**Small lunar rover: product brief**

**Who needs it**
- Research groups that buy a place on a lander. They want a small rover that drives itself, shares data with a twin and maps ground near the south pole.
- Built to order, four a year.

**What it must do**
- Run 4 h at 20 W on its own 14.4 V supply.
- Drive at 5 cm/s or more on level ground, get over 30 mm ledges, and drive on if it ends up on its back.
- Carry two cameras at least 45 mm apart, with image processing on board, and radio links to twin and lander.
- Survive a jammed or knocked wheel without damage to the drive.
- Be charged and reprogrammed without being opened. Its drives must stay dead until it is armed and has left the lander.

**Limits**
- Mass: 5 kg.
- Space: 360 mm long, 300 wide, 175 high, with the running gear in any position.
- Touchdown: 100 N upward on any one wheel.
- Drive tests take place on Earth, at full weight.
- Vacuum, abrasive dust, shaded parts at -160 °C, sun 3° above the horizon. The inside stays between 0 and 50 °C.

**Lander interface** (mm from the rover's centre, x across, front toward -y)
- M6 release bolt from below at the centre, 3 kN preload.
- Four 90° cones at (±50, ±85).
- Push-off springs at (-50, -36), (32, -85), (50, 44) and (-30, 85).
- Five spring pins at (-68, 106): 20 V at 1.5 A, data pair, wake line.

**Cost and making**
- Aim: €35,000 a rover for parts and assembly.
- The maker is a small precision machine shop with an electronics bench. It has three-axis milling with an index plate but no five-axis machine, and four a year pay for no moulds or dies.

# The design

**What the ground and the ride ask**

The rover weighs 5 × 9.81 = 49 N on Earth and about 8 N on the Moon. If two legs lift it at full reach, each needs 24.5 N × 0.0765 m = 1.9 N m on Earth and 0.3 on the Moon, so the Earth tests size the drives. The run takes 20 W × 4 h = 80 Wh. Touchdown puts 100 N on one leg.

**Getting over ledges, either way up**

1. **Three-bladed legs instead of round wheels.** A wheel of the same reach rides more smoothly, but at a ledge it has only friction to climb with. A blade sets its tip on top. The price is a bobbing body: the axle moves between 49 and 76 mm above the ground.

2. **Reach 76.5 mm, axles 170 mm apart.** The height limit would allow a reach of 87, but that needs axles more than 174 apart, and 24.5 N × 0.087 m = 2.1 N m leaves the drives less in hand on Earth. At 76.5 the legs' circles stay 17 mm apart. The legs sweep 161 mm ahead of centre, 23 mm past the front screws.

3. **Axles at mid-height.** They lie 35 mm above the underside of a 69 mm box, so the legs reach past both lid and belly.

4. **Skid steering.** Four steering joints would add four gearmotors of 133 g, or 0.53 kg, which the mass limit can't take. They would also need more dust seals and moving cables.

**A drive that can be knocked**

5. **One catalogue gearmotor for each leg, inside the warm body.** The cost aim rules out a special drive. Each unit is a flat 6 W motor with a 439:1 gearhead. Rated torque is 5 mN m × 439 × 0.55 = 1.2 N m. At the driver's 1.03 A limit it gives 1.03 × 10 × 439 × 0.55 = 2.5 N m, above the 1.9 needed briefly on Earth. Two drives lie end to end with 2 mm between them, which sets the 199 mm body width.

6. **Torques in steps.** The driver stops at 2.5 N m. A tolerance ring between clutch hub and axle slips at 3.4 N m ± 20%, so at 2.7 to 4.1. The gearhead bears 4.5. A magnet on the axle, beyond the clutch, still gives the true leg angle after a slip.

7. **The axle has its own bearings.** Two 608 bearings stand 14.5 mm apart, so the gearhead carries torque only. With 100 N on the blade's outer edge, the outer bearing takes 100 × 54 / 14.5 = 372 N against a static rating of 1.4 kN. Wave washers preload the pair with 120 N.

8. **Dust meets a labyrinth first, then a PTFE lip.** Rubber would turn brittle at -160 °C. The labyrinth has 0.3 mm of radial gap.

**The leg**

9. **Titanium grade 5, milled from plate.** Blades are 28 mm wide and 3 thick, with six chevron ribs for grip. Five slots a blade save about 19 g a leg. At a slot 11 mm of width remains, up to 38 mm from the line of a load on a rib's crest: 100 N × 38 mm / (11 × 3² / 6) = 230 MPa. A landing on one blade edge can double that. Grade 2 costs less and cuts faster, but it yields at about 275 MPa; grade 5 yields at about 830. Ribs and slots stand square to 10° index steps, so no five-axis machine is needed. Both faces are alike, so one leg serves left and right.

**The box**

10. **A tub milled from one 6061 billet.** A folded sheet box would be lighter to cut, but it would need added blocks for four bearing seats and four cone seats, each to be aligned. Here one block holds them all. The 8 mm floor and 7.5 mm walls are pocketed to 2.5, with floor ribs through the cones, batteries and board posts. The front is open for the camera head and closed by a 3 mm plate.

11. **Cameras on one bar.** Both lens seats, 54 mm apart, are bored in one set-up.

**Energy and heat**

12. **Eight 18650 cells in two strings of four.** They hold 8 × 3.6 × 3.2 = 92 Wh. One string holds only 46; a third would add 188 g of cells. Each string has its own protection board and fuse.

13. **Boards above the batteries, motor drivers beside the motors.** Power and radio boards are on one side, computer and image processor on the other. Five thin copper leaves lead the processor's heat to the side wall. PTFE-insulated leads end in keyed plugs, and no cable crosses a turning joint.

14. **The lid is the radiator.** It sees the sky. Its 0.2 × 0.27 = 0.054 m² would shed 29 W at 40 °C if black, so its bonded gold film needs an emissivity of 0.68 for 20 W. A white plate under the belly takes over when the rover is upside down. The blankets are single 0.5 mm sheets of aluminised polyimide, for which PET stands in the model, cheap to cut and fold. Those on the four walls turn a bare metal coat outward. Between folded edges and tape they show 0.042 m², which as gold film would shed 9 W at 0 °C; the metal, with an emissivity of about 0.05, sheds 0.7 W.

15. **Heaters run from the lander.** Two of 3 W and four of 1 W at 14.4 V give 10 × (19.6 / 14.4)² = 18.5 W at 19.6 V, allowing for a small drop in the leads.

**Leaving the lander**

16. **The cone seats stand 0.5 mm proud of the M6 socket.** The bolt bends the floor down and so presses the seats home, with an estimated 2.2 kN.

17. **Two locks on the supply.** Two separation switches in series and a link in the arming plug must all close before the main switch can. The same rear socket takes the charging and programming lead.

**Making**
- Milled: tub, lid, camera bar and cell clamps in 6061; legs in titanium grade 5; cell holders in acetal.
- Turned: motor mounts, bearing housings and dust caps in 7075; axles and clutch hubs in stainless 420, with hardened and ground clutch seats; spacers in stainless 303; release socket, cone seats and pusher pads in titanium grade 2.
- Laser-cut: front wall, radiator, heat strap and blankets. The lid and floor blankets are also folded.
- Etched and reflowed: the six kinds of board.
- Bought: gearmotors, bearings, seals, cells, cameras, processor, antennas, connectors and screws.

**Assembly and service**
1. Fit radiator, release socket, seats, switches and rear socket to the tub.
2. Slide motor units, then bearing units, into the side walls from outside.
3. Fit batteries, board stacks, motor drivers, leads and heat strap.
4. Fit the camera head with the front wall, then the rear blanket and antennas.
5. Test, close the lid, then fit blankets and tape.
6. Fit dust caps and legs. The hub screw sets the bearing preload.
7. Screw on the arming plug once the rover stands on the lander.

A drive comes out sideways, but its plugs lie under the lid, and the lid screws lie under the bonded film. Opening the lid therefore costs a new film.

**Check against the brief**
- Mass 5 kg: estimated at 4.96, to be weighed. There is almost nothing in hand, so any excess must be milled out of tub and lid.
- Space: met, 323 × 266 × 153 mm with the legs in any position, against 360 × 300 × 175.
- 14.4 V: met, by four 3.6 V cells in series. 4 h at 20 W: to be tested. Charging stops at 4.1 V a cell, so part of the 12 Wh reserve is lost. Making up the 11 W short in the shade would take 44 Wh more, so the energy must be worked out together with the new radiating areas.
- 5 cm/s: met. A turn covers at least 0.40 m, so 13 rpm gives 8.7 cm/s.
- 30 mm ledges: to be tested. At rest only 10 mm remain under the switch plungers. With the front legs up and every leg at rest height, the release socket hangs 14.4 + 15 - 2 = 27 mm above the lower ground and catches the edge. A sequence of leg angles that lifts the belly over it must be worked out first.
- Driving on its back: met in geometry, with 12 mm under the lid's blanket screws at rest.
- Cameras: met, 54 mm apart against 45, with a processor on board. Radio links: fitted, range to be tested.
- Jammed or knocked leg: met by the torque steps, with at most 4.1 N m on a gearhead that bears 4.5; each clutch is tried on the bench.
- Closed charging and programming: met, through the rear socket. Dead drives until release: to be tested. On the lander the wake line starts the computer but locks the motor supply.
- 100 N on one leg: met in bearings, axle and blade. The axle sees 100 N × 39.5 mm / (π × 8³ / 32) = 79 MPa, and stainless 420 yields above 300 even when soft. If a landing on one blade edge puts it all on the 5.5 mm strip beside a slot, that strip bears 100 N × 38 mm / (5.5 × 3² / 6) = 461 MPa, against a yield of about 830.
- Earth driving: met for short lifts, 1.9 N m against 2.5. Skid turns are to be tested.
- 0 to 50 °C inside: not met in the shade, by the sum. Single-sheet blankets insulate little. At 0 °C the lid's 0.054 m², the 0.023 m² of folded edges and tape on the walls and the 0.012 m² of gold film round the belly plate shed 0.089 m² × 0.68 × 316 W/m² = 19.1 W, and the walls' bare metal 0.7 W. The white belly plate adds about 0.039 × 0.9 × 316 = 11 W. That makes 31 W, against 20 W made inside or, on the lander, the heaters' 18.5 W. Before release the radiating areas of lid and belly must be worked out anew for shade and sun, with and without dust from the legs on the walls, then tested.
- Dust, vacuum and -160 °C: to be tested. The 608 bearings still need a lubricant specified for vacuum and cold. Aluminium housings shrink onto the steel bearings, so drives are warmed before they turn.
- Lander interface: met in position and thread; floor and seat forces are to be tested.
- €35,000: not costed; the parts list must be priced before release. Catalogue drives and bearings, one leg for both sides, sheet blankets and no special tooling serve it.
- Four a year without moulds, dies or five-axis milling: met.

There is no brake. Drivers hold the legs on a slope, and without power the rover settles on two blades of each.

The model still has the old radiating areas.

design.py (build123d, millimetres) builds the pieces and their assembly, and ends with product, the parts list, where each made piece names the folder of its shop programs. Its other words: bodies: what moves as one, the first standing still; joins: how the copies of a body hold; joints: a tree, each at 0 in the pose drawn; couples: gears, screws, belts and cables; rolls: how it runs on the floor; cables: drawn only; order: each copy with the way it comes from, and how far; show: about six seconds of the product at work; along: threaded on before the wire is fixed; wobbles: wheels off centre; yearly: how many are made in a year; spec: the ratings, loads, sizes and flows of such a product; drives: what moves each axis; unit: two parts of one bought reducer or screw. Part 1 of 2:

FILE: design.py
"""Lunar micro-rover: a foil-covered box on four three-bladed wheel-legs, each with a drive of its own. The front looks toward -y."""
import math

from build123d import *


# ---- Body. Heights count from the tub's underside.
BODY_W, BODY_L = 199, 269  # under the blankets
TUB_H, LID_H = 60, 9
FOIL = 0.5
SKIRT, SEAM = 9, 1  # the turned edge of lid and floor blankets; the gap under the lid
TAPE_W, TAPE_T, LENS_TAPE_L = 25, 0.1, 34  # polyimide tape closes the blankets' corners and edges the lens openings
SIDE, END = BODY_W / 2, BODY_L / 2
LID_W, LID_L = BODY_W + 2 * FOIL, BODY_L + 2 * FOIL
LID_EDGE = 0.5  # chamfer under the blanket's fold
WALL, FRONT_T, FLOOR = 7.5, 3, 8
WEB, FLOOR_RIB, LID_RIB = 2.5, 8, 6  # skin under the pockets, and the ribs between them
CAVITY_R, POCKET_R, LID_POCKET_R = 9, 7, 4.5
RIB_X, STACK_Y = 50, 44  # floor ribs under the batteries and under the boards' standoffs
WALL_POCKET_Y, WALL_POCKET_Z = (16, 58), (10, 48)
REAR_POCKET_X, REAR_POCKET_H = [(-90, -61), (-57, -16), (-12, 12), (16, 57), (61, 90)], 24
SCREW_X = 95  # screws and dowels in the edges of the side walls
LID_SCREWS = [(s * SCREW_X, y) for s in (-1, 1) for y in (-120, -40, 40, 120)]
LID_DOWELS = [(-SCREW_X, 26), (SCREW_X, -26)]
FRONT_SCREWS = [(s * x, z) for s in (-1, 1) for x, z in ((SCREW_X, 12), (SCREW_X, 46), (RIB_X, 4.5))]  # x, z
FRONT_DOWELS = [(-SCREW_X, 30), (SCREW_X, 30)]
DOWEL_D, DOWEL_L, DOWEL_SEAT, DOWEL_PRESS = 3, 8, 5, 2.98
DOWEL_SLIP, DOWEL_FREE = 3.02, 3.2  # of two dowels, the first locates and the second only clocks

# ---- Studs: the M3 socket screws that hold the blankets
MID_Z = (TUB_H + LID_H) / 2
STUD_ROWS = (MID_Z - 16.5, MID_Z + 16.5)
LID_STUD_PITCH = (82, 78)
LID_STUDS = [(i * LID_STUD_PITCH[0], j * LID_STUD_PITCH[1]) for i in (-1, 0, 1) for j in (-1.5, -0.5, 0.5, 1.5)]
END_STUDS = [(i * 70, z) for i in (-1, 0, 1) for z in STUD_ROWS]
SIDE_STUDS = [(i * 107, z) for i in (-1, 0, 1) for z in STUD_ROWS]

# ---- Wheel-leg. Angles on a blade count from its outermost point toward its root.
AXLE_Y, AXLE_Z = 85, 35
LEG_W, LEG_GAP = 28, 5.5  # width; distance from the side wall
BLADES, BLADE_R, BLADE_T, BLADE_CENTRE = 3, 29.5, 3, 42  # inside radius, thickness, the arc's centre from the axle
BLADE_TIP, BLEND_R = -6, 70  # the blend joins a blade's hollow to the back of the next
RIBS, RIB_FIRST, RIB_PITCH = 6, 7, 25
RIB_T, RIB_H, RIB_SWEEP = 1.5, 2, 4  # a chevron's point leads its ends by the sweep
INDEX, LAST_INDEX = 10, 110  # ribs and slots stand square to the nearest notch of the index plate that the next blade leaves open
SLOT_W, SLOT_L, SLOT_BACK = 17, 5.5, 7.2  # a slot lies behind each rib but the last
SLOT_R = 1  # corners of the slots
HUB_BORE = 18
HUB_WEB, HUB_SLOT, HUB_SLOT_R = 6, (8.6, 6), 1.6  # the web in the middle of the bore takes the axle's flats
LEG_POSE, AXLE_HEIGHT = -9, 49.4  # at rest two blades of each leg touch the ground

# ---- Drive. Its z runs outward along the axle from the side wall's outer face.
FLANGE_D, FLANGE_PCD, SPIGOT_D = 44, 34, 28
HOUSING_T, MOUNT_T, RECESS_D = 3, 2.5, 44.4  # the two flanges lie in a recess under the blanket
RECESS = HOUSING_T + MOUNT_T
FLANGE_HOLES = [(FLANGE_PCD / 2 * math.cos(math.radians(a)), FLANGE_PCD / 2 * math.sin(math.radians(a))) for a in range(45, 360, 90)]
FLANGE_PIN, PIN_SEAT = (0, -FLANGE_PCD / 2), 3  # the dowel that clocks both flanges
PAD_X, PAD_W, PAD_TOP = 84, 46, 50  # the wall's pad behind each drive
MOUNT_BORE, MOUNT_END, MOUNT_FLOOR = 25, -40.5, 3
NOSE_D, NOSE_L, BLANKET_HOLE = 25, 3.5, 27
MAZE_D, MAZE_L, MAZE_GAP, MAZE_END = 22, 1.5, 0.3, 0.5  # labyrinth: its gap across and along the axle
BEARING_D, BEARING_OD, BEARING_W, BEARING_RING = 8, 22, 7, 12.5
BEARING_Z, SHOULDER_D, SHOULDER_RELIEF = (-24, -9.5), 19.4, 0.5
SPACER_Z, HOUSING_END = (BEARING_Z[0] + BEARING_W, BEARING_Z[1]), -26.5  # the bore runs on, and guides the inner bearing while its springs are free
# The pair stands back to back. Wave washers, seated on one circlip, push the inner bearing's outer ring inward with 120 N, and so draw the outer bearing onto the other circlip:
# no play is left under 50 g along the axle.
WAVE_OD, WAVE_ID, WAVE_T, WAVE_H, WAVE_WASHERS = 21.6, 17.8, 0.3, 1.2, 4  # nested; each is 2.06 high when free, and gives 30 N at this height
WAVE_Z = [SPACER_Z[0] + k * WAVE_T for k in range(WAVE_WASHERS)]
SEAL_D, SEAL_W, SEAL_SQUEEZE, SEAL_STOP, SLEEVE_D = 18, 3, 0.2, 16, 10
CLIP_GROOVE, CLIP_T, CLIP_SLOT, CLIP_LAND, CLIP_ROOM = 23, 1, 1.1, 1.5, 0.05  # both circlips bear on the land between their grooves; the room lets the outer bearing's snap in
CLIP_Z = (BEARING_Z[1] - CLIP_T, BEARING_Z[1] - 2 * CLIP_T - CLIP_LAND)
GROOVE_Z = (CLIP_Z[0], CLIP_Z[0] - CLIP_LAND - CLIP_SLOT)
WEB_Z = LEG_GAP + (LEG_W - HUB_WEB) / 2
AXLE_D, AXLE_START, AXLE_END = 7.99, -32, WEB_Z + HUB_WEB - 0.5  # journals 8 g6
FLAT_PLAY = 0.06  # on each side: the dust cap alone centres the leg, and the hub screw clamps the play
AXLE_FLATS, AXLE_FLAT_L, AXLE_THREAD, COLLAR_D, ABUTMENT_D, ABUTMENT_L = HUB_SLOT[1] - 2 * FLAT_PLAY, 6, 10, 17, 11, 0.6
CLUTCH_D, CLUTCH_SEAT, CLUTCH_W, CLUTCH_DEPTH = 12, 10.5, 5.5, 6.2  # a tolerance ring in the axle's head slips on the hub under a blow from outside
CLUTCH_STRIP, CLUTCH_WAVES, CLUTCH_SQUEEZE, CLUTCH_GRIP = 0.25, 12, 0.1, 0.04
MOTOR_LIMIT, SLIP, SLIP_SCATTER, GEAR_LIMIT = 2.5, 3.4, 0.2, 4.5  # N m: the driver's limit < the clutch's 2.7 to 4.1 < the gearhead's peak
RELIEF_W, RELIEF = 0.5, 0.2  # run-outs of the clutch's two hardened and ground seats
CLUTCH_Z, BOSS_D, BOSS_L = AXLE_START + 0.2, 11.8, 5.2  # the clutch hub's boss stops the ring
D_BORE, D_FLAT, D_PILOT = 6.02, 2.51, 5  # slides on the gearhead's shaft, which so takes torque and no thrust
MAGNET_OD, MAGNET_ID, MAGNET_W, MAGNET_Z = 21, 15, 5, AXLE_START
GEAR_D, GEAR_L, MOTOR_L, GEAR_RATIO = 22, 43, 15, 439  # a high-torque gearhead with wide stages, and a flat motor
GEAR_BOSS, GEAR_BOSS_H, GEAR_PCD = 12, 2, 17
SHAFT_D, SHAFT_FLAT, SHAFT_L = 6, 2.5, 13
MOTOR_SOCKET, MOTOR_SOCKET_AT = (14, 5), (6, 4 - MOTOR_L)  # sunk in the can, which so passes the wall's bore; its floor from the axis, and its place
GEAR_HOLES = [(x * GEAR_PCD / FLANGE_PCD, y * GEAR_PCD / FLANGE_PCD) for x, y in FLANGE_HOLES]
FILM_T, DRIVE_HEATER_L, DRIVE_HEATER_Z = 0.3, 24, MOUNT_END - 30

# ---- Cameras
CAMERA_X, CAMERA_Z, OPENING_D, LENS_D, LENS_PROUD = 27, 37.5, 17, 16, 1
BAR = (96, 22, 6)
BAR_SCREW_X, BAR_DOWEL_X = 8, 43
CAMERA = (26, 22, 8)
CAMERA_HOLES, PINHOLE_D = (20, 14), 2  # a pinhole stands before each of the cameras' screws

# ---- Battery: two strings of four 18650 cells
CELL_D, CELL_L, CELL_X = 18.6, 65, (-31.5, -12.5, 12.5, 31.5)  # the largest size that the standard allows
HOLDER, TROUGH, HOLDER_T, CLAMP_T, PACK_SCREW_Y = (83, 44), 6, 2, 1.8, 16
TROUGH_D = 18.8  # silicone beds the cells in the clamp, takes up their scatter and leads the heater's warmth to them
SPINE_W, SPINE_H = 6, TROUGH_D - 2 * TROUGH  # the holder's middle wall carries the clamp and encloses its screws
CELL_Z = FLOOR + HOLDER_T + TROUGH_D / 2
PACK_TOP = CELL_Z + TROUGH_D / 2 + CLAMP_T
TAB_W, TAB_T, LINK_L, END_TAB_L, TONGUE_L, PACK_HEATER = 8, 0.2, 30, 10, 5.5, (70, 20)
LINKS = [((a + b) / 2, s) for a, b, s in zip(CELL_X, CELL_X[1:], (1, -1, 1))]  # x, and the cells' end
POLES = [(CELL_X[0], -1), (CELL_X[-1], -1)]
GUARD, GUARD_POST, GUARD_DEPTH, ACCESS_D = (HOLDER[0], CELL_L), 2, 5, 7.5  # the protection board lies on its string, and the tabs are soldered to it
GUARD_HOLES = [(x, s * PACK_SCREW_Y) for x, _ in LINKS[::2] for s in (-1, 1)]
GUARD_Z = PACK_TOP + GUARD_POST
BEAD, BEAD_AT, BEAD_PITCH = (5, 2.5, 2), (CELL_X[1], 26), 3.6  # the thermistor on a cell

# ---- Boards, and their sockets: reference -> x, y, kind
PCB_T, PCB_R = 1.6, 2
STACK, STACK_X, STACK_HOLES, STACK_POST = (90, 96), 46, (80, 2 * STACK_Y), 30
UPPER, UPPER_HOLES, UPPER_POST = (72, 46), (64, 38), 8  # radio board and AI processor
DRIVER, DRIVER_Y, DRIVER_HOLES, DRIVER_POST = (116, 24), 61, [(-RIB_X, 8), (0, -8), (RIB_X, 8)], 5  # it lifts out between stacks and motors
SENSOR, SENSOR_X, SENSOR_HOLES = (46, 24), 79, [(-19, 9), (19, 9)]
STACK_Z = FLOOR + STACK_POST
UPPER_Z = STACK_Z + PCB_T + UPPER_POST
# All plugs latch, and each kind of lead has a number of ways or a series of its own, so that none fits a wrong socket. Name -> series and ways
CONNECTORS = {"Heater": ("ZE", 2), "Switch": ("ZE", 3), "Small": ("ZE", 4), "Umbilical": ("XA", 5), "Supply": ("ZE", 6), "Radio": ("ZE", 7), "Large": ("ZE", 8),
              "Feed": ("ZE", 9), "Processor": ("ZE", 10), "Link": ("ZE", 11), "Service": ("ZE", 12), "Battery": ("XA", 4), "Pack": ("Pico-Lock", 4),
              "Sensor": ("ZE surface-mount", 4)}  # the other end of a Small plug's lead: it has no tails, since the motor mount lies 1 under its board
SERIES = {"ZE": (1.5, 4.5, 5.8, 6, 8), "ZE surface-mount": (1.5, 6, 5.8, 6, 8), "XA": (2.5, 5, 6.4, 7.6, 9.8),
          "Pico-Lock": (2, 7, 8, 1.6, 2)}  # pitch, length beyond the pins, width, height bare and plugged
POWER_PLUGS = {"J1": (-26, -42, "Battery"), "J2": (-11, -42, "Battery"), "J3": (3, -42, "Heater"), "J10": (12, -42, "Heater"), "J4": (26, -42, "Feed"),
               "J6": (-20, 42, "Service"), "J12": (1, 42, "Umbilical"), "J5": (22, 42, "Feed"),
               "J7": (-32, 30, "Switch"), "J11": (-21, 30, "Switch"), "J9": (2, 30, "Supply"), "J8": (24, 30, "Link")}
COMPUTER_PLUGS = {"J1": (0, 30, "Supply"), "J2": (-25, 30, "Link"), "J3": (-20, -40, "Radio"), "J4": (20, -40, "Processor")}
RADIO_PLUGS, RADIO_COAX = {"J1": (0, -17, "Radio")}, [(-12, 18), (12, 18)]
DRIVER_PLUGS = {"J1": (-14.5, -8, "Feed"), "J2": (-33, -8, "Large"), "J3": (33, -8, "Large"), "J4": (-51.5, -8, "Small"), "J5": (51.5, -8, "Small"),
                "J6": (9, -8, "Heater"), "J7": (17.5, -8, "Heater")}
SENSOR_PLUGS, GUARD_PLUGS = {"J1": (0, -7, "Sensor")}, {"J1": (15, -27.5, "Pack")}
AI_H, SPREADER, SPREADER_HOLES, SPREADER_DEPTH = 8, (48, 34), [(0, -7), (0, 7)], 6
STRAP_X, STRAP_W, STRAP_R = (STACK_X - SPREADER[0] / 2, 98), SPREADER[1], 4
STRAP_T, STRAP_LEAVES = 0.5, 5  # thin leaves follow the height of the stack; together 1.5 K/W, or 12 K at the processor's 8 W
STRAP_SCREWS, STRAP_PLAY = [(SCREW_X, -9), (SCREW_X, 9)], 0.4  # its foot lies in a notch of the rim
STRAP_Z = UPPER_Z + AI_H
STRAP_HOLES, STRAP_HOLE = [(STACK_X + x, y) for x, y in SPREADER_HOLES] + STRAP_SCREWS, 3.8

# ---- Underside and rear
SOCKET_D, SOCKET_FLANGE, SOCKET_T, SOCKET_Z = 14, 34, 3, (-2, 18)  # takes the lander's M6 release bolt
SOCKET_THREAD, SOCKET_LEAD = 14, 1  # the thread is blind, so that no soil gets in
SOCKET_SCREWS, ISLAND_R, SOCKET_CLEAR = [(12.5, 0), (0, 12.5), (-12.5, 0), (0, -12.5)], 21, 30
# The rover stands on the lander's four cones. Their seats are 0.5 proud of the socket: the bolt draws the floor down, which presses them home with 2.2 kN.
SEATS, SEAT_D, SEAT_T, SEAT_DEPTH, SEAT_CONE = [(i * RIB_X, j * AXLE_Y) for i in (-1, 1) for j in (-1, 1)], 14, 4.5, 2, 11
PUSHER_D, PUSHER_T, PUSHER_SEAT = 14, 3, 1
PUSHERS = [(-RIB_X, -36), (32, -AXLE_Y), (RIB_X, STACK_Y), (-30, AXLE_Y)]  # the lander's four springs stand unevenly, round the centre of mass
SWITCHES, UMBILICAL, PANEL_HOLE, PANEL_CLEAR = [(-25, 108), (25, 108)], (-68, 106), 12.2, 17  # 12 mm switches and sockets
UMBILICAL_FLAT, UMBILICAL_PLAY, UMBILICAL_R = 5, 0.1, 1.5  # a flat toward the rear, in a D hole, clocks the contacts to the lander's pins within 4 degrees
SERVICE_L, SERVICE_CUP, SERVICE_PINS = 9.5, 9.6, ((1.1, 3), (3, 9))  # the socket's thread M12 x 1, its hollow, and radius and number of its pins
PLUG_Z, PLUG_NUT_D, PLUG_NUT_Z = (2, 17), 15, (5, 16)  # the arming plug, from the socket's seat
FLOOR_STUDS = [*((s * SCREW_X, y) for s in (-1, 1) for y in (-100, 0, 100)), (0, -125), (0, 125)]  # their button heads stay under the cone seats' faces
RADIATOR, RADIATOR_T, RADIATOR_R, RADIATOR_GAP = (175, 237), 0.5, 6, 0.5  # bonded to the floor, in a window of the blanket
ANTENNA_X, ANTENNA, PATCH, COAX_HOLE, FEED_L = 36, (28, 42, 1.5), (25, 25, 4), 5, 11
ANTENNA_SCREWS = [(s * ANTENNA_X, z) for s in (-1, 1) for z in STUD_ROWS]
VENT, VENT_FILTER = (sum(REAR_POCKET_X[-1]) / 2, MID_Z), (18, 1)  # lets the air out during launch, and keeps dust out
SADDLES, SADDLE_BORE, SADDLE_H = [(x, 102) for x in (-RIB_X, 0, RIB_X)], 9, 11  # they carry the long leads from the rear

# ---- Holes
PITCH = {2: 0.4, 3: 0.5, 4: 0.7, 6: 1}
CLEAR = {2: 2.4, 3: 3.4, 4: 4.5}
SINK_D, THREAD_DEPTH = 6.72, 8  # ISO 10642 M3; blind M3 threads of the structure
STUD_DEPTH, SENSOR_DEPTH = 5.5, 5.5
PAD_STUDS = [(y, z) for y, z in SIDE_STUDS if y and z < PAD_TOP]  # their threads end blind in the drives' pads
WALL_STUDS, WALL_THREAD = [p for p in SIDE_STUDS if p not in PAD_STUDS], WALL + 1  # the other side studs' threads go through the wall
BREAK = 0.3  # lead-in chamfers

UP, DOWN = (Align.CENTER, Align.CENTER, Align.MIN), (Align.CENTER, Align.CENTER, Align.MAX)
UNDERSIDE = Plane((0, 0, 0), (1, 0, 0), (0, 0, -1))
FRONT_FACE = Plane((0, FRONT_T - END, 0), (1, 0, 0), (0, -1, 0))
REAR_FACE = Plane((0, END, 0), (-1, 0, 0), (0, 1, 0))
SIDE_FACES = [Plane((s * SIDE, 0, 0), (0, s, 0), (s, 0, 0)) for s in (-1, 1)]
DRIVE_SEATS = [face.location * Pos(s * y, AXLE_Z) for y in (-AXLE_Y, AXLE_Y) for s, face in zip((-1, 1), SIDE_FACES)]
SENSOR_SEATS = [Location((s * SENSOR_X, y, PAD_TOP), (0, 0, -90 * s)) for y in (-AXLE_Y, AXLE_Y) for s in (-1, 1)]


def corners(size, x=0, y=0):
    return [(x + i * size[0] / 2, y + j * size[1] / 2) for i in (-1, 1) for j in (-1, 1)]


def on(faces, points):
    """The places of the points on each face."""
    faces = faces if isinstance(faces, list) else [faces]
    return [(face.location if isinstance(face, Plane) else face) * Pos(*p) for face in faces for p in points]


def under(points):
    return on(UNDERSIDE, [(x, -y) for x, y in points])


STACK_POSTS = [p for s in (-1, 1) for p in corners(STACK_HOLES, s * STACK_X)]
DRIVER_POSTS = [(x, s * (DRIVER_Y - y)) for s in (-1, 1) for x, y in DRIVER_HOLES]
PACK_SCREWS = corners((2 * RIB_X, 2 * PACK_SCREW_Y))
FLOOR_THREADS = STACK_POSTS + SADDLES + DRIVER_POSTS + PACK_SCREWS + PUSHERS + SEATS + SOCKET_SCREWS + [p for p in FLOOR_STUDS if not p[0]]
CAMERA_SCREWS = [p for s in (-1, 1) for p in corners(CAMERA_HOLES, s * CAMERA_X)]
PINHOLES = [(x, CAMERA_Z + y) for x, y in CAMERA_SCREWS]


def bore(places, d, depth, lead=0):
    with Locations(*places):
        Cylinder(d / 2, depth, align=DOWN, mode=Mode.SUBTRACT)
        if lead:
            Cone(d / 2, d / 2 + lead, lead, align=DOWN, mode=Mode.SUBTRACT)


def tapped(places, d, depth):
    """A thread, and its drill hole three pitches deeper."""
    bore(places, d, depth)
    bore(places, d - PITCH[d], depth + 3 * PITCH[d])


def sunk(places, depth):
    bore(places, CLEAR[3], depth, (SINK_D - CLEAR[3]) / 2)


def chamfered(profile):
    """(diameter, z) corners of a turned outline; a third number is the chamfer on that corner."""
    points = []
    for k, (d, z, *size) in enumerate(profile):
        here = Vector(d / 2, z)
        neighbours = [Vector(profile[n][0] / 2, profile[n][1]) for n in (k - 1, (k + 1) % len(profile))]
        points += [here + (n - here).normalized() * size[0] for n in neighbours] if size else [here]
    return [(p.X, p.Y) for p in points]


def section(profile):
    with BuildSketch(Plane.XZ) as half:
        Polygon(*chamfered(profile), align=None)
    return half.sketch


# ================================================================ wheel-leg
def on_blade(radius, angle):
    return Vector(-radius * math.sin(math.radians(angle)), BLADE_CENTRE + radius * math.cos(math.radians(angle)))


def leg_outline():
    step, back = 360 / BLADES, BLADE_R + BLADE_T
    centre = on_blade(0, 0)
    following = centre.rotate(Axis.Z, -step)
    a, b, c = BLEND_R - BLADE_R, BLEND_R + back, (following - centre).length
    blend = centre + ((following - centre).normalized() * a).rotate(Axis.Z, math.degrees(math.acos((a * a + c * c - b * b) / (2 * a * c))))
    start, end = (blend + (p - blend).normalized() * BLEND_R for p in (centre, following))
    run = [on_blade(back, BLADE_TIP), on_blade(BLADE_R, BLADE_TIP), on_blade(BLADE_R, 90), start, end,
           on_blade(back, 90).rotate(Axis.Z, -step), on_blade(back, BLADE_TIP).rotate(Axis.Z, -step)]
    with BuildSketch() as outline:
        with BuildLine():
            for k in range(BLADES):
                p = [point.rotate(Axis.Z, k * step) for point in run]
                Line(p[0], p[1])  # tip
                ThreePointArc(p[1], p[2], p[3])  # hollow
                RadiusArc(p[3], p[4], -BLEND_R)  # hub
                ThreePointArc(p[4], p[5], p[6])  # back of the next blade
        make_face()
    return outline.sketch


CHEVRON = [(x + s * RIB_T / 2, s * z) for s in (1, -1) for x, z in ((-RIB_SWEEP / 2, -LEG_W / 2), (RIB_SWEEP / 2, 0), (-RIB_SWEEP / 2, LEG_W / 2))]
RIB_ANGLES = [RIB_FIRST + j * RIB_PITCH for j in range(RIBS)]
NOTCHES = [min(round(angle / INDEX) * INDEX, LAST_INDEX) for angle in RIB_ANGLES]
RIB_SHIFTS = [(BLADE_R + BLADE_T + RIB_H / 2) * math.sin(math.radians(notch - angle)) for notch, angle in zip(NOTCHES, RIB_ANGLES)]


def treads(notch):
    """The centre of each blade's arc, with y toward that notch."""
    return [Rot(0, 0, k * 360 / BLADES) * Pos(0, BLADE_CENTRE) * Rot(0, 0, notch) for k in range(BLADES)]


def rib(shift):
    with BuildPart() as chevron:
        with BuildSketch(Plane.XZ):
            with Locations((shift, 0)):
                Polygon(*CHEVRON, align=None)
        extrude(amount=-2 * BLADE_R)
        Cylinder(BLADE_R + BLADE_T + RIB_H, LEG_W, mode=Mode.INTERSECT)
        Cylinder(BLADE_R + 1, LEG_W, mode=Mode.SUBTRACT)
    return chevron.part


def make_wheel_leg():
    with BuildPart() as leg:
        extrude(leg_outline(), amount=LEG_W / 2, both=True)
        for notch, shift in zip(NOTCHES, RIB_SHIFTS):
            with Locations(*treads(notch)):
                add(rib(shift))
        for notch, shift in zip(NOTCHES[:-1], RIB_SHIFTS):
            with BuildSketch(*[Plane(place * Plane.XZ.offset(BLADE_T - BLADE_R).location) for place in treads(notch)]):
                with Locations((shift - SLOT_BACK, 0)):
                    RectangleRounded(SLOT_L, SLOT_W, SLOT_R)
            extrude(amount=-3 * BLADE_T, mode=Mode.SUBTRACT)
        bore([Plane.XY.offset(LEG_W / 2), UNDERSIDE.offset(LEG_W / 2)], HUB_BORE, (LEG_W - HUB_WEB) / 2, BREAK)  # both faces alike: one leg serves left and right
        with BuildSketch():
            RectangleRounded(*HUB_SLOT, HUB_SLOT_R)
        extrude(amount=HUB_WEB, both=True, mode=Mode.SUBTRACT)
    return leg.part


# ================================================================ chassis
def cavity(pads):
    """The room in the tub, open to the front."""
    with BuildSketch() as room:
        with Locations((0, -CAVITY_R - WALL)):
            Rectangle(BODY_W - 2 * WALL, BODY_L + 2 * CAVITY_R)
        if pads:
            with Locations(*corners((PAD_X + SIDE, 2 * AXLE_Y))):
                Rectangle(SIDE - PAD_X, PAD_W, mode=Mode.SUBTRACT)
            chamfer([v for v in room.vertices() if abs(abs(v.X) - PAD_X) < 0.01], 0.8)
            fillet([v for v in room.vertices() if abs(v.X) > SIDE - WALL - 0.01 and abs(v.Y) < END - WALL - 1], POCKET_R)
        fillet(room.vertices().group_by(Axis.Y)[-1], CAVITY_R)
    return room.sketch


def panes(spans, radius):
    """Pockets with round corners, each given by its x and its y limits."""
    with BuildSketch() as pockets:
        for (x0, x1), (y0, y1) in spans:
            with Locations(((x0 + x1) / 2, (y0 + y1) / 2)):
                RectangleRounded(abs(x1 - x0), abs(y1 - y0), radius)
    return pockets.sketch


def floor_pockets():
    half = FLOOR_RIB / 2
    rows = [(half, STACK_Y - half), (STACK_Y + half, AXLE_Y - half), (AXLE_Y + half, END - WALL - half)]
    with BuildSketch() as pockets:
        for row, (y0, y1) in enumerate(rows):
            for x0, x1 in ((half, RIB_X - half), (RIB_X + half, (PAD_X if row else SIDE - WALL) - half / 2)):
                with Locations(*corners((x0 + x1, y0 + y1))):
                    Rectangle(x1 - x0, y1 - y0)
        Circle(ISLAND_R, mode=Mode.SUBTRACT)
        fillet(pockets.vertices(), POCKET_R)
    return pockets.sketch


def side_pockets():
    return panes([([s * y for y in WALL_POCKET_Y], WALL_POCKET_Z) for s in (-1, 1)], POCKET_R)


def rear_pockets():
    return panes([(span, (MID_Z - REAR_POCKET_H / 2, MID_Z + REAR_POCKET_H / 2)) for span in REAR_POCKET_X], POCKET_R)


def lid_pockets():
    half, near, far = LID_RIB / 2, LID_STUD_PITCH[1] / 2, 1.5 * LID_STUD_PITCH[1]
    rows = [(half - near, near - half), *((s * a, s * b) for s in (-1, 1) for a, b in ((near + half, far - half), (far + half, END - half - 1)))]
    return panes([((s * half, s * (SIDE - WALL - 1)), row) for s in (-1, 1) for row in rows], LID_POCKET_R)


def strap_outline(play=0):
    return panes([((STRAP_X[0] - play, STRAP_X[1] + play), (-STRAP_W / 2 - play, STRAP_W / 2 + play))], STRAP_R + play)


def d_section(d, flat):
    with BuildSketch() as shape:
        Circle(d / 2)
        with Locations((0, flat + d / 2)):
            Rectangle(d, d, mode=Mode.SUBTRACT)
    return shape.sketch


def umbilical_hole():
    with BuildSketch() as hole:
        with Locations(UMBILICAL):
            add(d_section(PANEL_HOLE, UMBILICAL_FLAT + UMBILICAL_PLAY))
        fillet(hole.vertices().group_by(Axis.Y)[-1], UMBILICAL_R)
    return hole.sketch


def make_tub():
    with BuildPart() as tub:
        with Locations((0, FRONT_T / 2)):
            Box(BODY_W, BODY_L - FRONT_T, TUB_H, align=UP)
        extrude(Plane.XY.offset(PAD_TOP) * cavity(False), amount=TUB_H - PAD_TOP, mode=Mode.SUBTRACT)
        extrude(Plane.XY.offset(FLOOR) * cavity(True), amount=PAD_TOP - FLOOR, mode=Mode.SUBTRACT)
        extrude(Plane.XY.offset(WEB) * floor_pockets(), amount=FLOOR - WEB, mode=Mode.SUBTRACT)
        for face, pockets in (*((face, side_pockets()) for face in SIDE_FACES), (REAR_FACE, rear_pockets())):
            extrude(face * pockets, amount=WEB - WALL, mode=Mode.SUBTRACT)
        # drive seats
        bore(DRIVE_SEATS, RECESS_D, RECESS, BREAK)
        seats = on(DRIVE_SEATS, [(0, 0, -RECESS)])
        bore(seats, SPIGOT_D, SIDE - PAD_X, BREAK)
        tapped(on(seats, FLANGE_HOLES), 3, THREAD_DEPTH - 0.5)
        bore(on(seats, [FLANGE_PIN]), DOWEL_PRESS, PIN_SEAT + 1)
        tapped(on(SENSOR_SEATS, SENSOR_HOLES), 2, SENSOR_DEPTH)
        # floor
        bore([(0, 0, FLOOR)], SOCKET_FLANGE + 0.4, SOCKET_T)
        bore(under([(0, 0)]), SOCKET_D, FLOOR)
        bore(under(PUSHERS), PUSHER_D + 0.1, PUSHER_SEAT)
        bore(under(SEATS), SEAT_D, SEAT_DEPTH, BREAK)
        bore(under(SWITCHES), PANEL_HOLE, FLOOR)
        extrude(umbilical_hole(), amount=WEB, mode=Mode.SUBTRACT)
        bore(under(FLOOR_THREADS), 3, FLOOR)
        tapped(under([p for p in FLOOR_STUDS if p[0]]), 3, STUD_DEPTH)
        # walls
        tapped(on(SIDE_FACES, PAD_STUDS), 3, STUD_DEPTH)
        tapped(on(SIDE_FACES, WALL_STUDS), 3, WALL_THREAD)
        bore(on(REAR_FACE, END_STUDS + ANTENNA_SCREWS), 3, WALL)
        extrude(Plane.XY.offset(STRAP_Z) * strap_outline(STRAP_PLAY), amount=TUB_H - STRAP_Z, mode=Mode.SUBTRACT)
        tapped(on(Plane.XY.offset(STRAP_Z), STRAP_SCREWS), 3, THREAD_DEPTH)
        bore(on(REAR_FACE, [(0, MID_Z), VENT]), PANEL_HOLE, WALL)
        bore(on(REAR_FACE, [(-ANTENNA_X, MID_Z), (ANTENNA_X, MID_Z)]), COAX_HOLE, WALL)
        tapped(on(Plane.XY.offset(TUB_H), LID_SCREWS) + on(FRONT_FACE, FRONT_SCREWS), 3, THREAD_DEPTH)
        bore(on(Plane.XY.offset(TUB_H), LID_DOWELS) + on(FRONT_FACE, FRONT_DOWELS), DOWEL_PRESS, DOWEL_SEAT + 1)
    return tub.part


def make_lid():
    top = Plane.XY.offset(LID_H)
    with BuildPart() as lid:
        Box(LID_W, LID_L, LID_H, align=UP)
        chamfer(lid.edges().group_by(Axis.Z)[-1], LID_EDGE)
        extrude(lid_pockets(), amount=LID_H - WEB, mode=Mode.SUBTRACT)
        sunk(on(top, LID_SCREWS), LID_H)
        bore(on(top, LID_STUDS), 3, LID_H)
        bore(on(top, LID_DOWELS[:1]), DOWEL_SLIP, LID_H)
        bore(on(top, LID_DOWELS[1:]), DOWEL_FREE, LID_H)
    return lid.part


OPENINGS = [(-CAMERA_X, CAMERA_Z), (CAMERA_X, CAMERA_Z)]
BAR_SCREWS = [(-BAR_SCREW_X, CAMERA_Z), (BAR_SCREW_X, CAMERA_Z)]
BAR_DOWELS = [(-BAR_DOWEL_X, CAMERA_Z), (BAR_DOWEL_X, CAMERA_Z)]


def make_front_wall():
    face = Plane.XY.offset(FRONT_T)
    with BuildPart() as wall:
        with Locations((0, TUB_H / 2)):
            Box(BODY_W, TUB_H, FRONT_T, align=UP)
        bore(on(face, OPENINGS), OPENING_D, FRONT_T)
        bore(on(face, PINHOLES), PINHOLE_D, FRONT_T)
        sunk(on(face, FRONT_SCREWS + BAR_SCREWS), FRONT_T)
        bore(on(face, END_STUDS), 3, FRONT_T)
        for pair, d in zip(zip(FRONT_DOWELS, BAR_DOWELS), (DOWEL_SLIP, DOWEL_FREE)):
            bore(on(face, pair), d, FRONT_T)
    return wall.part


def make_camera_bar():
    with BuildPart() as bar:
        with BuildSketch():
            RectangleRounded(BAR[0], BAR[1], 3)
        extrude(amount=-BAR[2])
        bore([(x, 0) for x, _ in OPENINGS], LENS_D + 0.1, BAR[2], BREAK)
        bore([(x, 0) for x, _ in BAR_SCREWS], 3, BAR[2])
        bore([(x, 0) for x, _ in BAR_DOWELS], DOWEL_PRESS, BAR[2])
        bore(CAMERA_SCREWS, 2, BAR[2])
    return bar.part


# ================================================================ blankets
def holes(points, d):
    return [(x, y, d) for x, y in points]


STUD_HOLE = CLEAR[3]
LID_BLANKET_HOLES = holes(LID_STUDS, STUD_HOLE)
FLOOR_BLANKET_HOLES = holes(FLOOR_STUDS, STUD_HOLE)
RADIATOR_HOLES = [(x, -y, d) for x, y, d in holes([(0, 0)], SOCKET_CLEAR) + holes(PUSHERS + SEATS, SEAT_D + 2 * RADIATOR_GAP) + holes([*SWITCHES, UMBILICAL], PANEL_HOLE)]
SIDE_BLANKET_HOLES = holes(SIDE_STUDS, STUD_HOLE) + holes([(-AXLE_Y, AXLE_Z), (AXLE_Y, AXLE_Z)], BLANKET_HOLE)
FRONT_BLANKET_HOLES = holes(END_STUDS, STUD_HOLE) + holes(OPENINGS, OPENING_D) + holes(PINHOLES, PINHOLE_D)
REAR_BLANKET_HOLES = (holes(END_STUDS + ANTENNA_SCREWS, STUD_HOLE) + holes([(0, MID_Z)], PANEL_CLEAR) + holes([VENT], PANEL_HOLE)
                      + holes([(-ANTENNA_X, MID_Z), (ANTENNA_X, MID_Z)], COAX_HOLE))
PANEL_Z = (FOIL, TUB_H - SEAM)


def wall_blanket(length, cutouts):
    with BuildPart() as panel:
        with BuildSketch():
            with Locations((0, sum(PANEL_Z) / 2)):
                Rectangle(length, PANEL_Z[1] - PANEL_Z[0])
            for x, y, d in cutouts:
                with Locations((x, y)):
                    Circle(d / 2, mode=Mode.SUBTRACT)
        extrude(amount=FOIL)
    return panel.part


def folded_blanket(cutouts):
    """A sheet on z = 0 with its four edges turned down."""
    with BuildPart() as tray:
        for plane, across, along in ((Plane.XZ, LID_W, LID_L), (Plane.YZ, LID_L, LID_W)):
            with BuildSketch(plane) as fold:
                with Locations((0, -SKIRT)):
                    RectangleRounded(across + 2 * FOIL, 2 * (SKIRT + FOIL), 2 * FOIL)
                    RectangleRounded(across, 2 * SKIRT, FOIL, mode=Mode.SUBTRACT)
                    Rectangle(2 * across, 2 * SKIRT + 2, align=(Align.CENTER, Align.MAX), mode=Mode.SUBTRACT)
            extrude(fold.sketch, amount=along / 2 - FOIL, both=True)
        for d in {d for *_, d in cutouts}:
            bore([(x, y, FOIL) for x, y, size in cutouts if size == d], d, FOIL)
    return tray.part


def make_lid_blanket():
    return folded_blanket(LID_BLANKET_HOLES)


def radiator_outline(gap=0):
    with BuildSketch() as outline:
        RectangleRounded(RADIATOR[0] + 2 * gap, RADIATOR[1] + 2 * gap, RADIATOR_R + gap)
    return outline.sketch


def make_floor_blanket():
    with BuildPart() as frame:
        add(folded_blanket(FLOOR_BLANKET_HOLES))
        extrude(radiator_outline(RADIATOR_GAP), amount=FOIL, mode=Mode.SUBTRACT)
    return frame.part


def make_radiator():
    with BuildPart() as sheet:
        extrude(radiator_outline(), amount=RADIATOR_T)
        for x, y, d in RADIATOR_HOLES:
            bore([(x, y, RADIATOR_T)], d, RADIATOR_T)
    return sheet.part


def make_side_blanket():
    return wall_blanket(BODY_L, SIDE_BLANKET_HOLES)


def make_front_blanket():
    return wall_blanket(LID_W, FRONT_BLANKET_HOLES)


def make_rear_blanket():
    return wall_blanket(LID_W, REAR_BLANKET_HOLES)


# ================================================================ turned pieces: outside and bore as (diameter, z, chamfer), z rising
MOUNT_OUT = [(SPIGOT_D - 0.03, MOUNT_END, 0.5), (SPIGOT_D - 0.03, -RECESS), (FLANGE_D, -RECESS, BREAK), (FLANGE_D, -HOUSING_T, BREAK)]
MOUNT_IN = [(GEAR_BOSS + 0.02, MOUNT_END), (GEAR_BOSS + 0.02, MOUNT_END + MOUNT_FLOOR), (MOUNT_BORE, MOUNT_END + MOUNT_FLOOR), (MOUNT_BORE, -HOUSING_T, 0.5)]
SEAL_Z = NOSE_L - MAZE_L - SEAL_W
SHOULDER_Z = BEARING_Z[1] + BEARING_W + CLIP_ROOM
HOUSING_OUT = [(MOUNT_BORE - 0.03, HOUSING_END, BREAK), (MOUNT_BORE - 0.03, -HOUSING_T), (FLANGE_D, -HOUSING_T, BREAK), (FLANGE_D, 0, BREAK), (NOSE_D, 0), (NOSE_D, NOSE_L, BREAK)]
HOUSING_IN = [(BEARING_OD, HOUSING_END, BREAK), (BEARING_OD, SHOULDER_Z), (SHOULDER_D, SHOULDER_Z), (SHOULDER_D, SHOULDER_Z + SHOULDER_RELIEF), (SEAL_STOP, SHOULDER_Z + SHOULDER_RELIEF),
              (SEAL_STOP, SEAL_Z), (SEAL_D, SEAL_Z), (SEAL_D, SEAL_Z + SEAL_W, BREAK), (MAZE_D, SEAL_Z + SEAL_W), (MAZE_D, NOSE_L)]
AXLE_OUT = [(MAGNET_ID - 0.04, AXLE_START, BREAK), (MAGNET_ID - 0.04, MAGNET_Z + MAGNET_W), (COLLAR_D, MAGNET_Z + MAGNET_W, BREAK), (COLLAR_D, BEARING_Z[0] - ABUTMENT_L, BREAK),
            (ABUTMENT_D, BEARING_Z[0] - ABUTMENT_L), (ABUTMENT_D, BEARING_Z[0]), (AXLE_D, BEARING_Z[0]), (AXLE_D, AXLE_END, BREAK)]
AXLE_IN = [(CLUTCH_D, AXLE_START, BREAK), (CLUTCH_D, AXLE_START + CLUTCH_DEPTH)]
CLUTCH_OUT = [(BOSS_D, CLUTCH_Z - BOSS_L, BREAK), (BOSS_D, CLUTCH_Z), (CLUTCH_SEAT, CLUTCH_Z), (CLUTCH_SEAT, CLUTCH_Z + CLUTCH_W, BREAK)]
CLUTCH_IN = [(D_PILOT, CLUTCH_Z - BOSS_L, 0.8), (D_PILOT, CLUTCH_Z + CLUTCH_W)]
SLIP_BORE = BEARING_D + 0.02
SPACER_OUT = [(ABUTMENT_D, z, 0.1) for z in SPACER_Z]
SPACER_IN = [(SLIP_BORE, z, 0.2) for z in SPACER_Z]
OUTER_SPACER_OUT = [(BEARING_OD - 0.04, z, BREAK) for z in (WAVE_Z[-1] + WAVE_H, CLIP_Z[1])]  # the wave washers' seat: it bridges the circlip's gap
OUTER_SPACER_IN = [(WAVE_ID, z) for _, z, _ in OUTER_SPACER_OUT]
CAP_OUT = [(SLEEVE_D, BEARING_Z[1] + BEARING_W, BREAK), (SLEEVE_D, NOSE_L - MAZE_L + MAZE_END), (MAZE_D - 2 * MAZE_GAP, NOSE_L - MAZE_L + MAZE_END),
           (MAZE_D - 2 * MAZE_GAP, NOSE_L + MAZE_END), (NOSE_D, NOSE_L + MAZE_END, BREAK), (NOSE_D, LEG_GAP - MAZE_GAP, BREAK),
           (HUB_BORE - 0.04, LEG_GAP - MAZE_GAP), (HUB_BORE - 0.04, WEB_Z, 0.5)]
CAP_IN = [(SLIP_BORE, CAP_OUT[0][1], 0.2), (SLIP_BORE, WEB_Z, 0.2)]
SOCKET_OUT = [(SOCKET_D - 0.04, SOCKET_Z[0], BREAK), (SOCKET_D - 0.04, FLOOR - SOCKET_T), (SOCKET_FLANGE, FLOOR - SOCKET_T, BREAK), (SOCKET_FLANGE, FLOOR, BREAK),
              (SOCKET_D, FLOOR), (SOCKET_D, SOCKET_Z[1], BREAK)]
SEAT_OUT = [(SEAT_D - 0.04, 0, BREAK), (SEAT_D - 0.04, SEAT_T, BREAK)]
SEAT_IN = [(CLEAR[3], 0), (CLEAR[3], SEAT_T, (SEAT_CONE - CLEAR[3]) / 2)]  # one 90 degree cone takes the screw's head and the lander's cone
PUSHER_OUT = [(PUSHER_D, 0, BREAK), (PUSHER_D, PUSHER_T, BREAK)]
PUSHER_IN = [(CLEAR[3], 0), (CLEAR[3], PUSHER_T, (SINK_D - CLEAR[3]) / 2)]


def make_motor_mount():
    flange = Plane.XY.offset(-HOUSING_T)
    with BuildPart() as mount:
        revolve(section(MOUNT_OUT + MOUNT_IN[::-1]), Axis.Z)
        bore(on(flange, FLANGE_HOLES), CLEAR[3], MOUNT_T)
        bore(on(flange, [FLANGE_PIN]), DOWEL_FREE, MOUNT_T)
        bore(on(Plane.XY.offset(MOUNT_END + MOUNT_FLOOR), GEAR_HOLES), CLEAR[2], MOUNT_FLOOR)
    return mount.part


def make_bearing_housing():
    with BuildPart() as housing:
        revolve(section(HOUSING_OUT + HOUSING_IN[::-1]), Axis.Z)
        bore([(0, 0, z + CLIP_SLOT) for z in GROOVE_Z], CLIP_GROOVE, CLIP_SLOT)
        sunk([(x, y, 0) for x, y in FLANGE_HOLES], HOUSING_T)
        bore([FLANGE_PIN], DOWEL_FREE, HOUSING_T)
    return housing.part


def make_axle():
    with BuildPart() as axle:
        revolve(section([(0, AXLE_START), *AXLE_OUT, (0, AXLE_END)]), Axis.Z)
        with Locations(*[(0, s * (AXLE_FLATS + AXLE_D) / 2, AXLE_END) for s in (-1, 1)]):
            Box(AXLE_D, AXLE_D, AXLE_FLAT_L, align=DOWN, mode=Mode.SUBTRACT)
        tapped([(0, 0, AXLE_END)], 4, AXLE_THREAD)
        bore([UNDERSIDE.offset(-AXLE_START)], CLUTCH_D, CLUTCH_DEPTH, BREAK)
        bore([(0, 0, AXLE_START + CLUTCH_DEPTH)], CLUTCH_D + 2 * RELIEF, RELIEF_W)
    return axle.part


def make_clutch_hub():
    with BuildPart() as hub:
        revolve(section(CLUTCH_OUT + CLUTCH_IN[::-1]), Axis.Z)
        extrude(Plane.XY.offset(CLUTCH_Z - BOSS_L) * d_section(D_BORE, D_FLAT), amount=BOSS_L + CLUTCH_W, mode=Mode.SUBTRACT)
        with BuildSketch(Plane.XY.offset(CLUTCH_Z)):
            Circle(BOSS_D / 2)
            Circle(CLUTCH_SEAT / 2 - RELIEF, mode=Mode.SUBTRACT)
        extrude(amount=RELIEF_W, mode=Mode.SUBTRACT)
    return hub.part


def make_bearing_spacer():
    with BuildPart() as spacer:
        revolve(section(SPACER_OUT + SPACER_IN[::-1]), Axis.Z)
    return spacer.part


def make_outer_spacer():
    with BuildPart() as spacer:
        revolve(section(OUTER_SPACER_OUT + OUTER_SPACER_IN[::-1]), Axis.Z)
    return spacer.part


def make_dust_cap():
    with BuildPart() as cap:
        revolve(section(CAP_OUT + CAP_IN[::-1]), Axis.Z)
    return cap.part


def make_release_socket():
    with BuildPart() as socket:
        revolve(section([(0, SOCKET_Z[0]), *SOCKET_OUT, (0, SOCKET_Z[1])]), Axis.Z)
        tapped([UNDERSIDE.offset(-SOCKET_Z[0])], 6, SOCKET_THREAD)
        bore([UNDERSIDE.offset(-SOCKET_Z[0])], 6, SOCKET_LEAD, SOCKET_LEAD)
        sunk(on(Plane.XY.offset(FLOOR), SOCKET_SCREWS), SOCKET_T)
    return socket.part


def make_cone_seat():
    with BuildPart() as seat:
        revolve(section(SEAT_OUT + SEAT_IN[::-1]), Axis.Z)
    return seat.part


def make_pusher_pad():
    with BuildPart() as pad:
        revolve(section(PUSHER_OUT + PUSHER_IN[::-1]), Axis.Z)
    return pad.part


# ================================================================ battery, boards and heat strap
def cradle(base, spine=0):
    with BuildPart() as block:
        Box(*HOLDER, base + TROUGH, align=UP)
        Box(SPINE_W, HOLDER[1], base + TROUGH + spine, align=UP)
        with Locations(*[Location((x, 0, base + TROUGH_D / 2), (90, 0, 0)) for x in CELL_X]):
            Cylinder(TROUGH_D / 2, CELL_L, mode=Mode.SUBTRACT)
        bore(under([(0, -PACK_SCREW_Y), (0, PACK_SCREW_Y)]), CLEAR[3], base + TROUGH + spine)
    return block.part


def make_cell_holder():
    return cradle(HOLDER_T, SPINE_H)

def make_cell_clamp():
    with BuildPart() as clamp:
        add(cradle(CLAMP_T))
        sunk(under([(0, -PACK_SCREW_Y), (0, PACK_SCREW_Y)]), CLAMP_T)
        tapped(under(GUARD_HOLES), 2, GUARD_DEPTH)
    return clamp.part


def board(size, points, d=3.2):
    with BuildPart() as plate:
        with BuildSketch():
            RectangleRounded(*size, PCB_R)
            with Locations(*points):
                Circle(d / 2, mode=Mode.SUBTRACT)
        extrude(amount=PCB_T)
    return plate.part


def make_power_board():
    return board(STACK, corners(STACK_HOLES) + corners(UPPER_HOLES))


def make_computer_board():
    return board(STACK, corners(STACK_HOLES) + corners(UPPER_HOLES))


def make_radio_board():
    return board(UPPER, corners(UPPER_HOLES))


def make_motor_driver():
    return board(DRIVER, DRIVER_HOLES)


def make_angle_sensor():
    return board(SENSOR, SENSOR_HOLES, 2.2)


def make_protection_board():
    with BuildPart() as plate:
        add(board(GUARD, GUARD_HOLES, 2.2))
        bore([(0, s * PACK_SCREW_Y, PCB_T) for s in (-1, 1)], ACCESS_D, PCB_T)  # the battery's screws pass here
    return plate.part


def make_heat_strap():
    with BuildPart() as strap:
        extrude(strap_outline(), amount=STRAP_T)
        bore(on(Plane.XY.offset(STRAP_T), STRAP_HOLES), STRAP_HOLE, STRAP_T)
    return strap.part


# ================================================================ bought parts, to their catalogue sizes
def make_cap_screw(d, length):
    head, key = {2: (3.8, 1.5), 3: (5.5, 2.5), 4: (7, 3)}[d]
    with BuildPart() as screw:
        revolve(section([(0, -length), (d, -length, 0.12 * d), (d, 0), (head, 0), (head, d, 0.1 * d), (0, d)]), Axis.Z)
        with BuildSketch(Plane.XY.offset(d)):
            RegularPolygon(key / 2, 6, major_radius=False)
        extrude(amount=-0.55 * d, mode=Mode.SUBTRACT)
    return screw.part


def make_sunk_screw(length):
    with BuildPart() as screw:
        revolve(section([(0, -length), (3, -length, 0.3), (3, (3 - SINK_D) / 2), (SINK_D, 0), (0, 0)]), Axis.Z)
        with BuildSketch():
            RegularPolygon(1, 6, major_radius=False)
        extrude(amount=-1.3, mode=Mode.SUBTRACT)
    return screw.part


def make_button_screw(length):
    with BuildPart() as screw:
        with BuildSketch(Plane.XZ):
            with BuildLine():
                shank = Polyline((1.15, 1.65), (0, 1.65), (0, -length), (1.15, -length), (1.5, 0.35 - length), (1.5, 0), (2.85, 0), (2.85, 0.25))
                RadiusArc(shank @ 1, shank @ 0, -3.3)
            make_face()
        revolve(axis=Axis.Z)
        with BuildSketch(Plane.XY.offset(1.65)):
            RegularPolygon(1, 6, major_radius=False)
        extrude(amount=-1.04, mode=Mode.SUBTRACT)
    return screw.part


def make_dowel():
    with BuildPart() as pin:
        revolve(section([(0, 0), (DOWEL_D, 0, 0.3), (DOWEL_D, DOWEL_L, 0.3), (0, DOWEL_L)]), Axis.Z)
    return pin.part


def make_ring(outside, inside, high):
    with BuildPart() as ring:
        Cylinder(outside / 2, high, align=UP)
        Hole(inside / 2)
    return ring.part


def make_outer_ring():
    with BuildPart() as ring:
        revolve(section([(BEARING_RING + 0.3, 0), (BEARING_OD, 0, 0.3), (BEARING_OD, BEARING_W, 0.3), (BEARING_RING + 0.3, BEARING_W)]), Axis.Z)
    return ring.part


def make_clutch_ring():
    """A strip of spring steel with waves that stand outward, drawn into the axle's bore."""
    crest = (CLUTCH_D - CLUTCH_SEAT) / 2 + CLUTCH_SQUEEZE
    with BuildPart() as ring:
        Cylinder(CLUTCH_SEAT / 2 + CLUTCH_STRIP, CLUTCH_W, align=UP)
        with BuildSketch(Plane.XY.offset(0.5)):
            with PolarLocations(CLUTCH_SEAT / 2, CLUTCH_WAVES):
                Circle(crest)
                Circle(crest - CLUTCH_STRIP, mode=Mode.SUBTRACT)
        extrude(amount=CLUTCH_W - 1)
        Hole((CLUTCH_SEAT - CLUTCH_GRIP) / 2)
    return ring.part


def make_circlip():
    with BuildPart() as clip:
        add(make_ring(CLIP_GROOVE, SHOULDER_D, CLIP_T))
        with Locations((-CLIP_GROOVE / 2, 0)):
            Box(CLIP_GROOVE / 2, 3, CLIP_T, align=UP, mode=Mode.SUBTRACT)
    return clip.part


def wave(d):
    rise, turns = (WAVE_H - WAVE_T) / 2, [math.radians(a) for a in range(0, 360, 10)]
    return Edge.make_spline([(d / 2 * math.cos(a), d / 2 * math.sin(a), rise + rise * math.cos(3 * a)) for a in turns], periodic=True)


def make_wave_washer():
    with BuildPart() as washer:
        extrude(Face.make_surface_from_curves(wave(WAVE_ID), wave(WAVE_OD)), amount=WAVE_T, dir=(0, 0, 1))
    return washer.part


def make_lip_seal():
    rim, lip = SEAL_D + SEAL_SQUEEZE, SLEEVE_D - SEAL_SQUEEZE
    with BuildPart() as seal:
        revolve(section([(SLEEVE_D + 1, 0), (rim, 0, 0.3), (rim, SEAL_W), (SEAL_D - 2, SEAL_W), (SEAL_D - 2, 1), (SLEEVE_D + 2, 1),
                         (SLEEVE_D + 1.4, SEAL_W), (lip, SEAL_W), (lip, SEAL_W - 1)]), Axis.Z)
    return seal.part


def make_gearhead_case():
    with BuildPart() as case:
        revolve(section([(SHAFT_D + 0.1, GEAR_BOSS_H), (GEAR_BOSS, GEAR_BOSS_H, 0.3), (GEAR_BOSS, 0), (GEAR_D, 0, 0.4), (GEAR_D, -GEAR_L, 0.4),
                         (GEAR_D - 4, -GEAR_L), (GEAR_D - 4, -10), (SHAFT_D + 0.1, -10)]), Axis.Z)
        bore(GEAR_HOLES, 2, 4)
    return case.part


def make_gearhead_carrier():
    with BuildPart() as carrier:
        revolve(section([(0, 3 - GEAR_L), (SHAFT_D, 3 - GEAR_L), (SHAFT_D, SHAFT_L, 0.4), (0, SHAFT_L)]), Axis.Z)
        with Locations((0, SHAFT_FLAT + SHAFT_D / 2, GEAR_BOSS_H + 1)):
            Box(SHAFT_D, SHAFT_D, SHAFT_L, align=UP, mode=Mode.SUBTRACT)
        with Locations(*[(0, 0, -10.2 - 8 * stage) for stage in range(4)]):
            Cylinder(GEAR_D / 2 - 2.2, 7, align=DOWN)  # the four stages
        bore([UNDERSIDE.offset(GEAR_L)], 4.2, 6.5)
    return carrier.part


def make_motor_stator():
    with BuildPart() as stator:
        revolve(section([(2.1, 0), (GEAR_D, 0, 0.4), (GEAR_D, -MOTOR_L, 0.6), (2.1, -MOTOR_L), (2.1, 4 - MOTOR_L), (10.6, 4 - MOTOR_L), (10.6, -3), (2.1, -3)]), Axis.Z)
        with BuildSketch(Plane.XZ.offset(-MOTOR_SOCKET_AT[0])):
            with Locations((0, MOTOR_SOCKET_AT[1])):
                Rectangle(*MOTOR_SOCKET)
        extrude(amount=-GEAR_D / 2, mode=Mode.SUBTRACT)
    return stator.part


def make_motor_rotor():
    with BuildPart() as rotor:
        revolve(section([(0, 6), (4, 6), (4, 0.2), (2, 0.2), (2, -3.2), (10, -3.2), (10, 4.2 - MOTOR_L), (2, 4.2 - MOTOR_L), (2, 0.5 - MOTOR_L), (0, 0.5 - MOTOR_L)]), Axis.Z)
    return rotor.part


def make_drive_heater():
    with BuildPart() as film:
        add(make_ring(GEAR_D + 2 * FILM_T + 0.04, GEAR_D + 0.04, DRIVE_HEATER_L))
        split(bisect_by=Plane.ZX.offset(1))
    return film.part


def make_strip(length, width, thick):
    with BuildPart() as strip:
        with BuildSketch():
            RectangleRounded(length, width, 2)
        extrude(amount=thick)
    return strip.part


def make_cell():
    with BuildPart() as cell:
        revolve(section([(0, 0), (CELL_D, 0, 0.4), (CELL_D, CELL_L - 1.2, 0.4), (6.6, CELL_L - 1.2), (6.6, CELL_L), (0, CELL_L)]), Axis.Z)
    return cell.part


def make_tab(length):
    """It is welded to the cells' ends; its tongue rises to the protection board and lies on a pad."""
    rise = GUARD_Z + PCB_T - CELL_Z
    with BuildPart() as tab:
        with BuildSketch(Plane.XZ):
            RectangleRounded(length, TAB_W, 0.8)
        extrude(amount=TAB_T)
        with BuildSketch(Plane.YZ):
            Polygon((0, 0), (0, rise), (TONGUE_L, rise), (TONGUE_L, rise + TAB_T), (-TAB_T, rise + TAB_T), (-TAB_T, 0), align=None)
        extrude(amount=TAB_W / 2, both=True)
    return tab.part


def make_cell_thermistor():
    """Its origin is on the cell's axis."""
    with BuildPart() as bead:
        with Locations((0, 0, CELL_D / 2 + BEAD[2])):
            Box(BEAD[0], BEAD[1], 2 * BEAD[2], align=DOWN)
        with Locations(*[(s * BEAD_PITCH / 2, 0, GUARD_Z - CELL_Z) for s in (-1, 1)]):
            Cylinder(0.4, GUARD_Z - CELL_Z - CELL_D / 2, align=DOWN)  # sleeved legs
        Cylinder(CELL_D / 2 + 0.02, CELL_L, rotation=(90, 0, 0), mode=Mode.SUBTRACT)
    return bead.part


def make_corner_tape(high):
    with BuildPart() as tape:
        with Locations((TAPE_T, TAPE_T)):
            Box(TAPE_W / 2, TAPE_W / 2, high, align=(Align.MAX, Align.MAX, Align.MIN))
        Box(TAPE_W, TAPE_W, high, align=(Align.MAX, Align.MAX, Align.MIN), mode=Mode.SUBTRACT)
    return tape.part


def make_lens_tape():
    with BuildPart() as tape:
        Box(TAPE_W, LENS_TAPE_L, TAPE_T, align=UP)
        Hole(OPENING_D / 2)
        with Locations(*corners(CAMERA_HOLES)):
            Hole(PINHOLE_D / 2)
    return tape.part


def post_thread(length):
    return min(6, length - 1)


def make_standoff(length, stud):
    with BuildPart() as post:
        with BuildSketch():
            RegularPolygon(2.75, 6, major_radius=False, rotation=30)
        extrude(amount=length)
        bore([(0, 0, length)], 3, post_thread(length) if stud else length)
        if stud:
            Cylinder(1.5, stud, align=DOWN)
    return post.part


def make_cable_saddle():
    with BuildPart() as saddle:
        Cylinder(4, SADDLE_H - SADDLE_BORE / 2 - 0.5, align=UP)
        Cylinder(1.5, 5, align=DOWN)
        with BuildSketch(Plane.XZ):
            with Locations((0, SADDLE_H)):
                Circle(SADDLE_BORE / 2 + 1)
                Circle(SADDLE_BORE / 2, mode=Mode.SUBTRACT)
        extrude(amount=1.5, both=True)  # the tie
    return saddle.part


def make_vent_filter():
    with BuildPart() as disc:
        Cylinder(VENT_FILTER[0] / 2, VENT_FILTER[1], align=UP)
    return disc.part


def make_socket(kind):
    """A keyed socket with its plug pushed home and latched."""
    series, ways = CONNECTORS[kind]
    pitch, ends, width, high, mated = SERIES[series]
    length = pitch * (ways - 1) + ends
    with BuildPart() as socket:
        Box(length, width, high, align=UP)
        with Locations((0, -0.5)):
            Box(length - 1.2, width - 2, mated, align=UP)
        with Locations((0, width / 2 - 1)):
            Box(3, 1.6, (high + mated) / 2, align=UP)  # latch
    return socket.part


def make_ai_processor():
    with BuildPart() as module:
        add(board(UPPER, corners(UPPER_HOLES)))
        with BuildSketch(Plane.XY.offset(PCB_T)):
            RectangleRounded(*SPREADER, 3)
        extrude(amount=AI_H - PCB_T)
        with Locations(*[(x, 2.5 - UPPER[1] / 2, PCB_T) for x in (-18, 0, 18)]):
            Box(15, 5, 3, align=UP)  # sockets for the cameras and the supply
        bore([(x, y, AI_H) for x, y in SPREADER_HOLES], 3, SPREADER_DEPTH)
    return module.part


def make_camera():
    with BuildPart() as camera:
        with BuildSketch():
            RectangleRounded(CAMERA[0], CAMERA[1], 2)
        extrude(amount=-CAMERA[2])
        with Locations((0, 0, -CAMERA[2])):
            Box(12, 5, 2, align=DOWN)  # flex socket
        bore(corners(CAMERA_HOLES), 2.2, CAMERA[2])
        bore([(0, 0)], 12, 5)  # lens mount M12 x 0.5
    return camera.part


def make_camera_lens():
    front = BAR[2] + FRONT_T + FOIL + LENS_PROUD
    with BuildPart() as lens:
        revolve(section([(0, -4), (12, -4), (12, 0), (LENS_D, 0), (LENS_D, front, 0.4), (LENS_D - 2, front), (LENS_D - 2, front - 0.3), (0, front - 0.3)]), Axis.Z)
    return lens.part
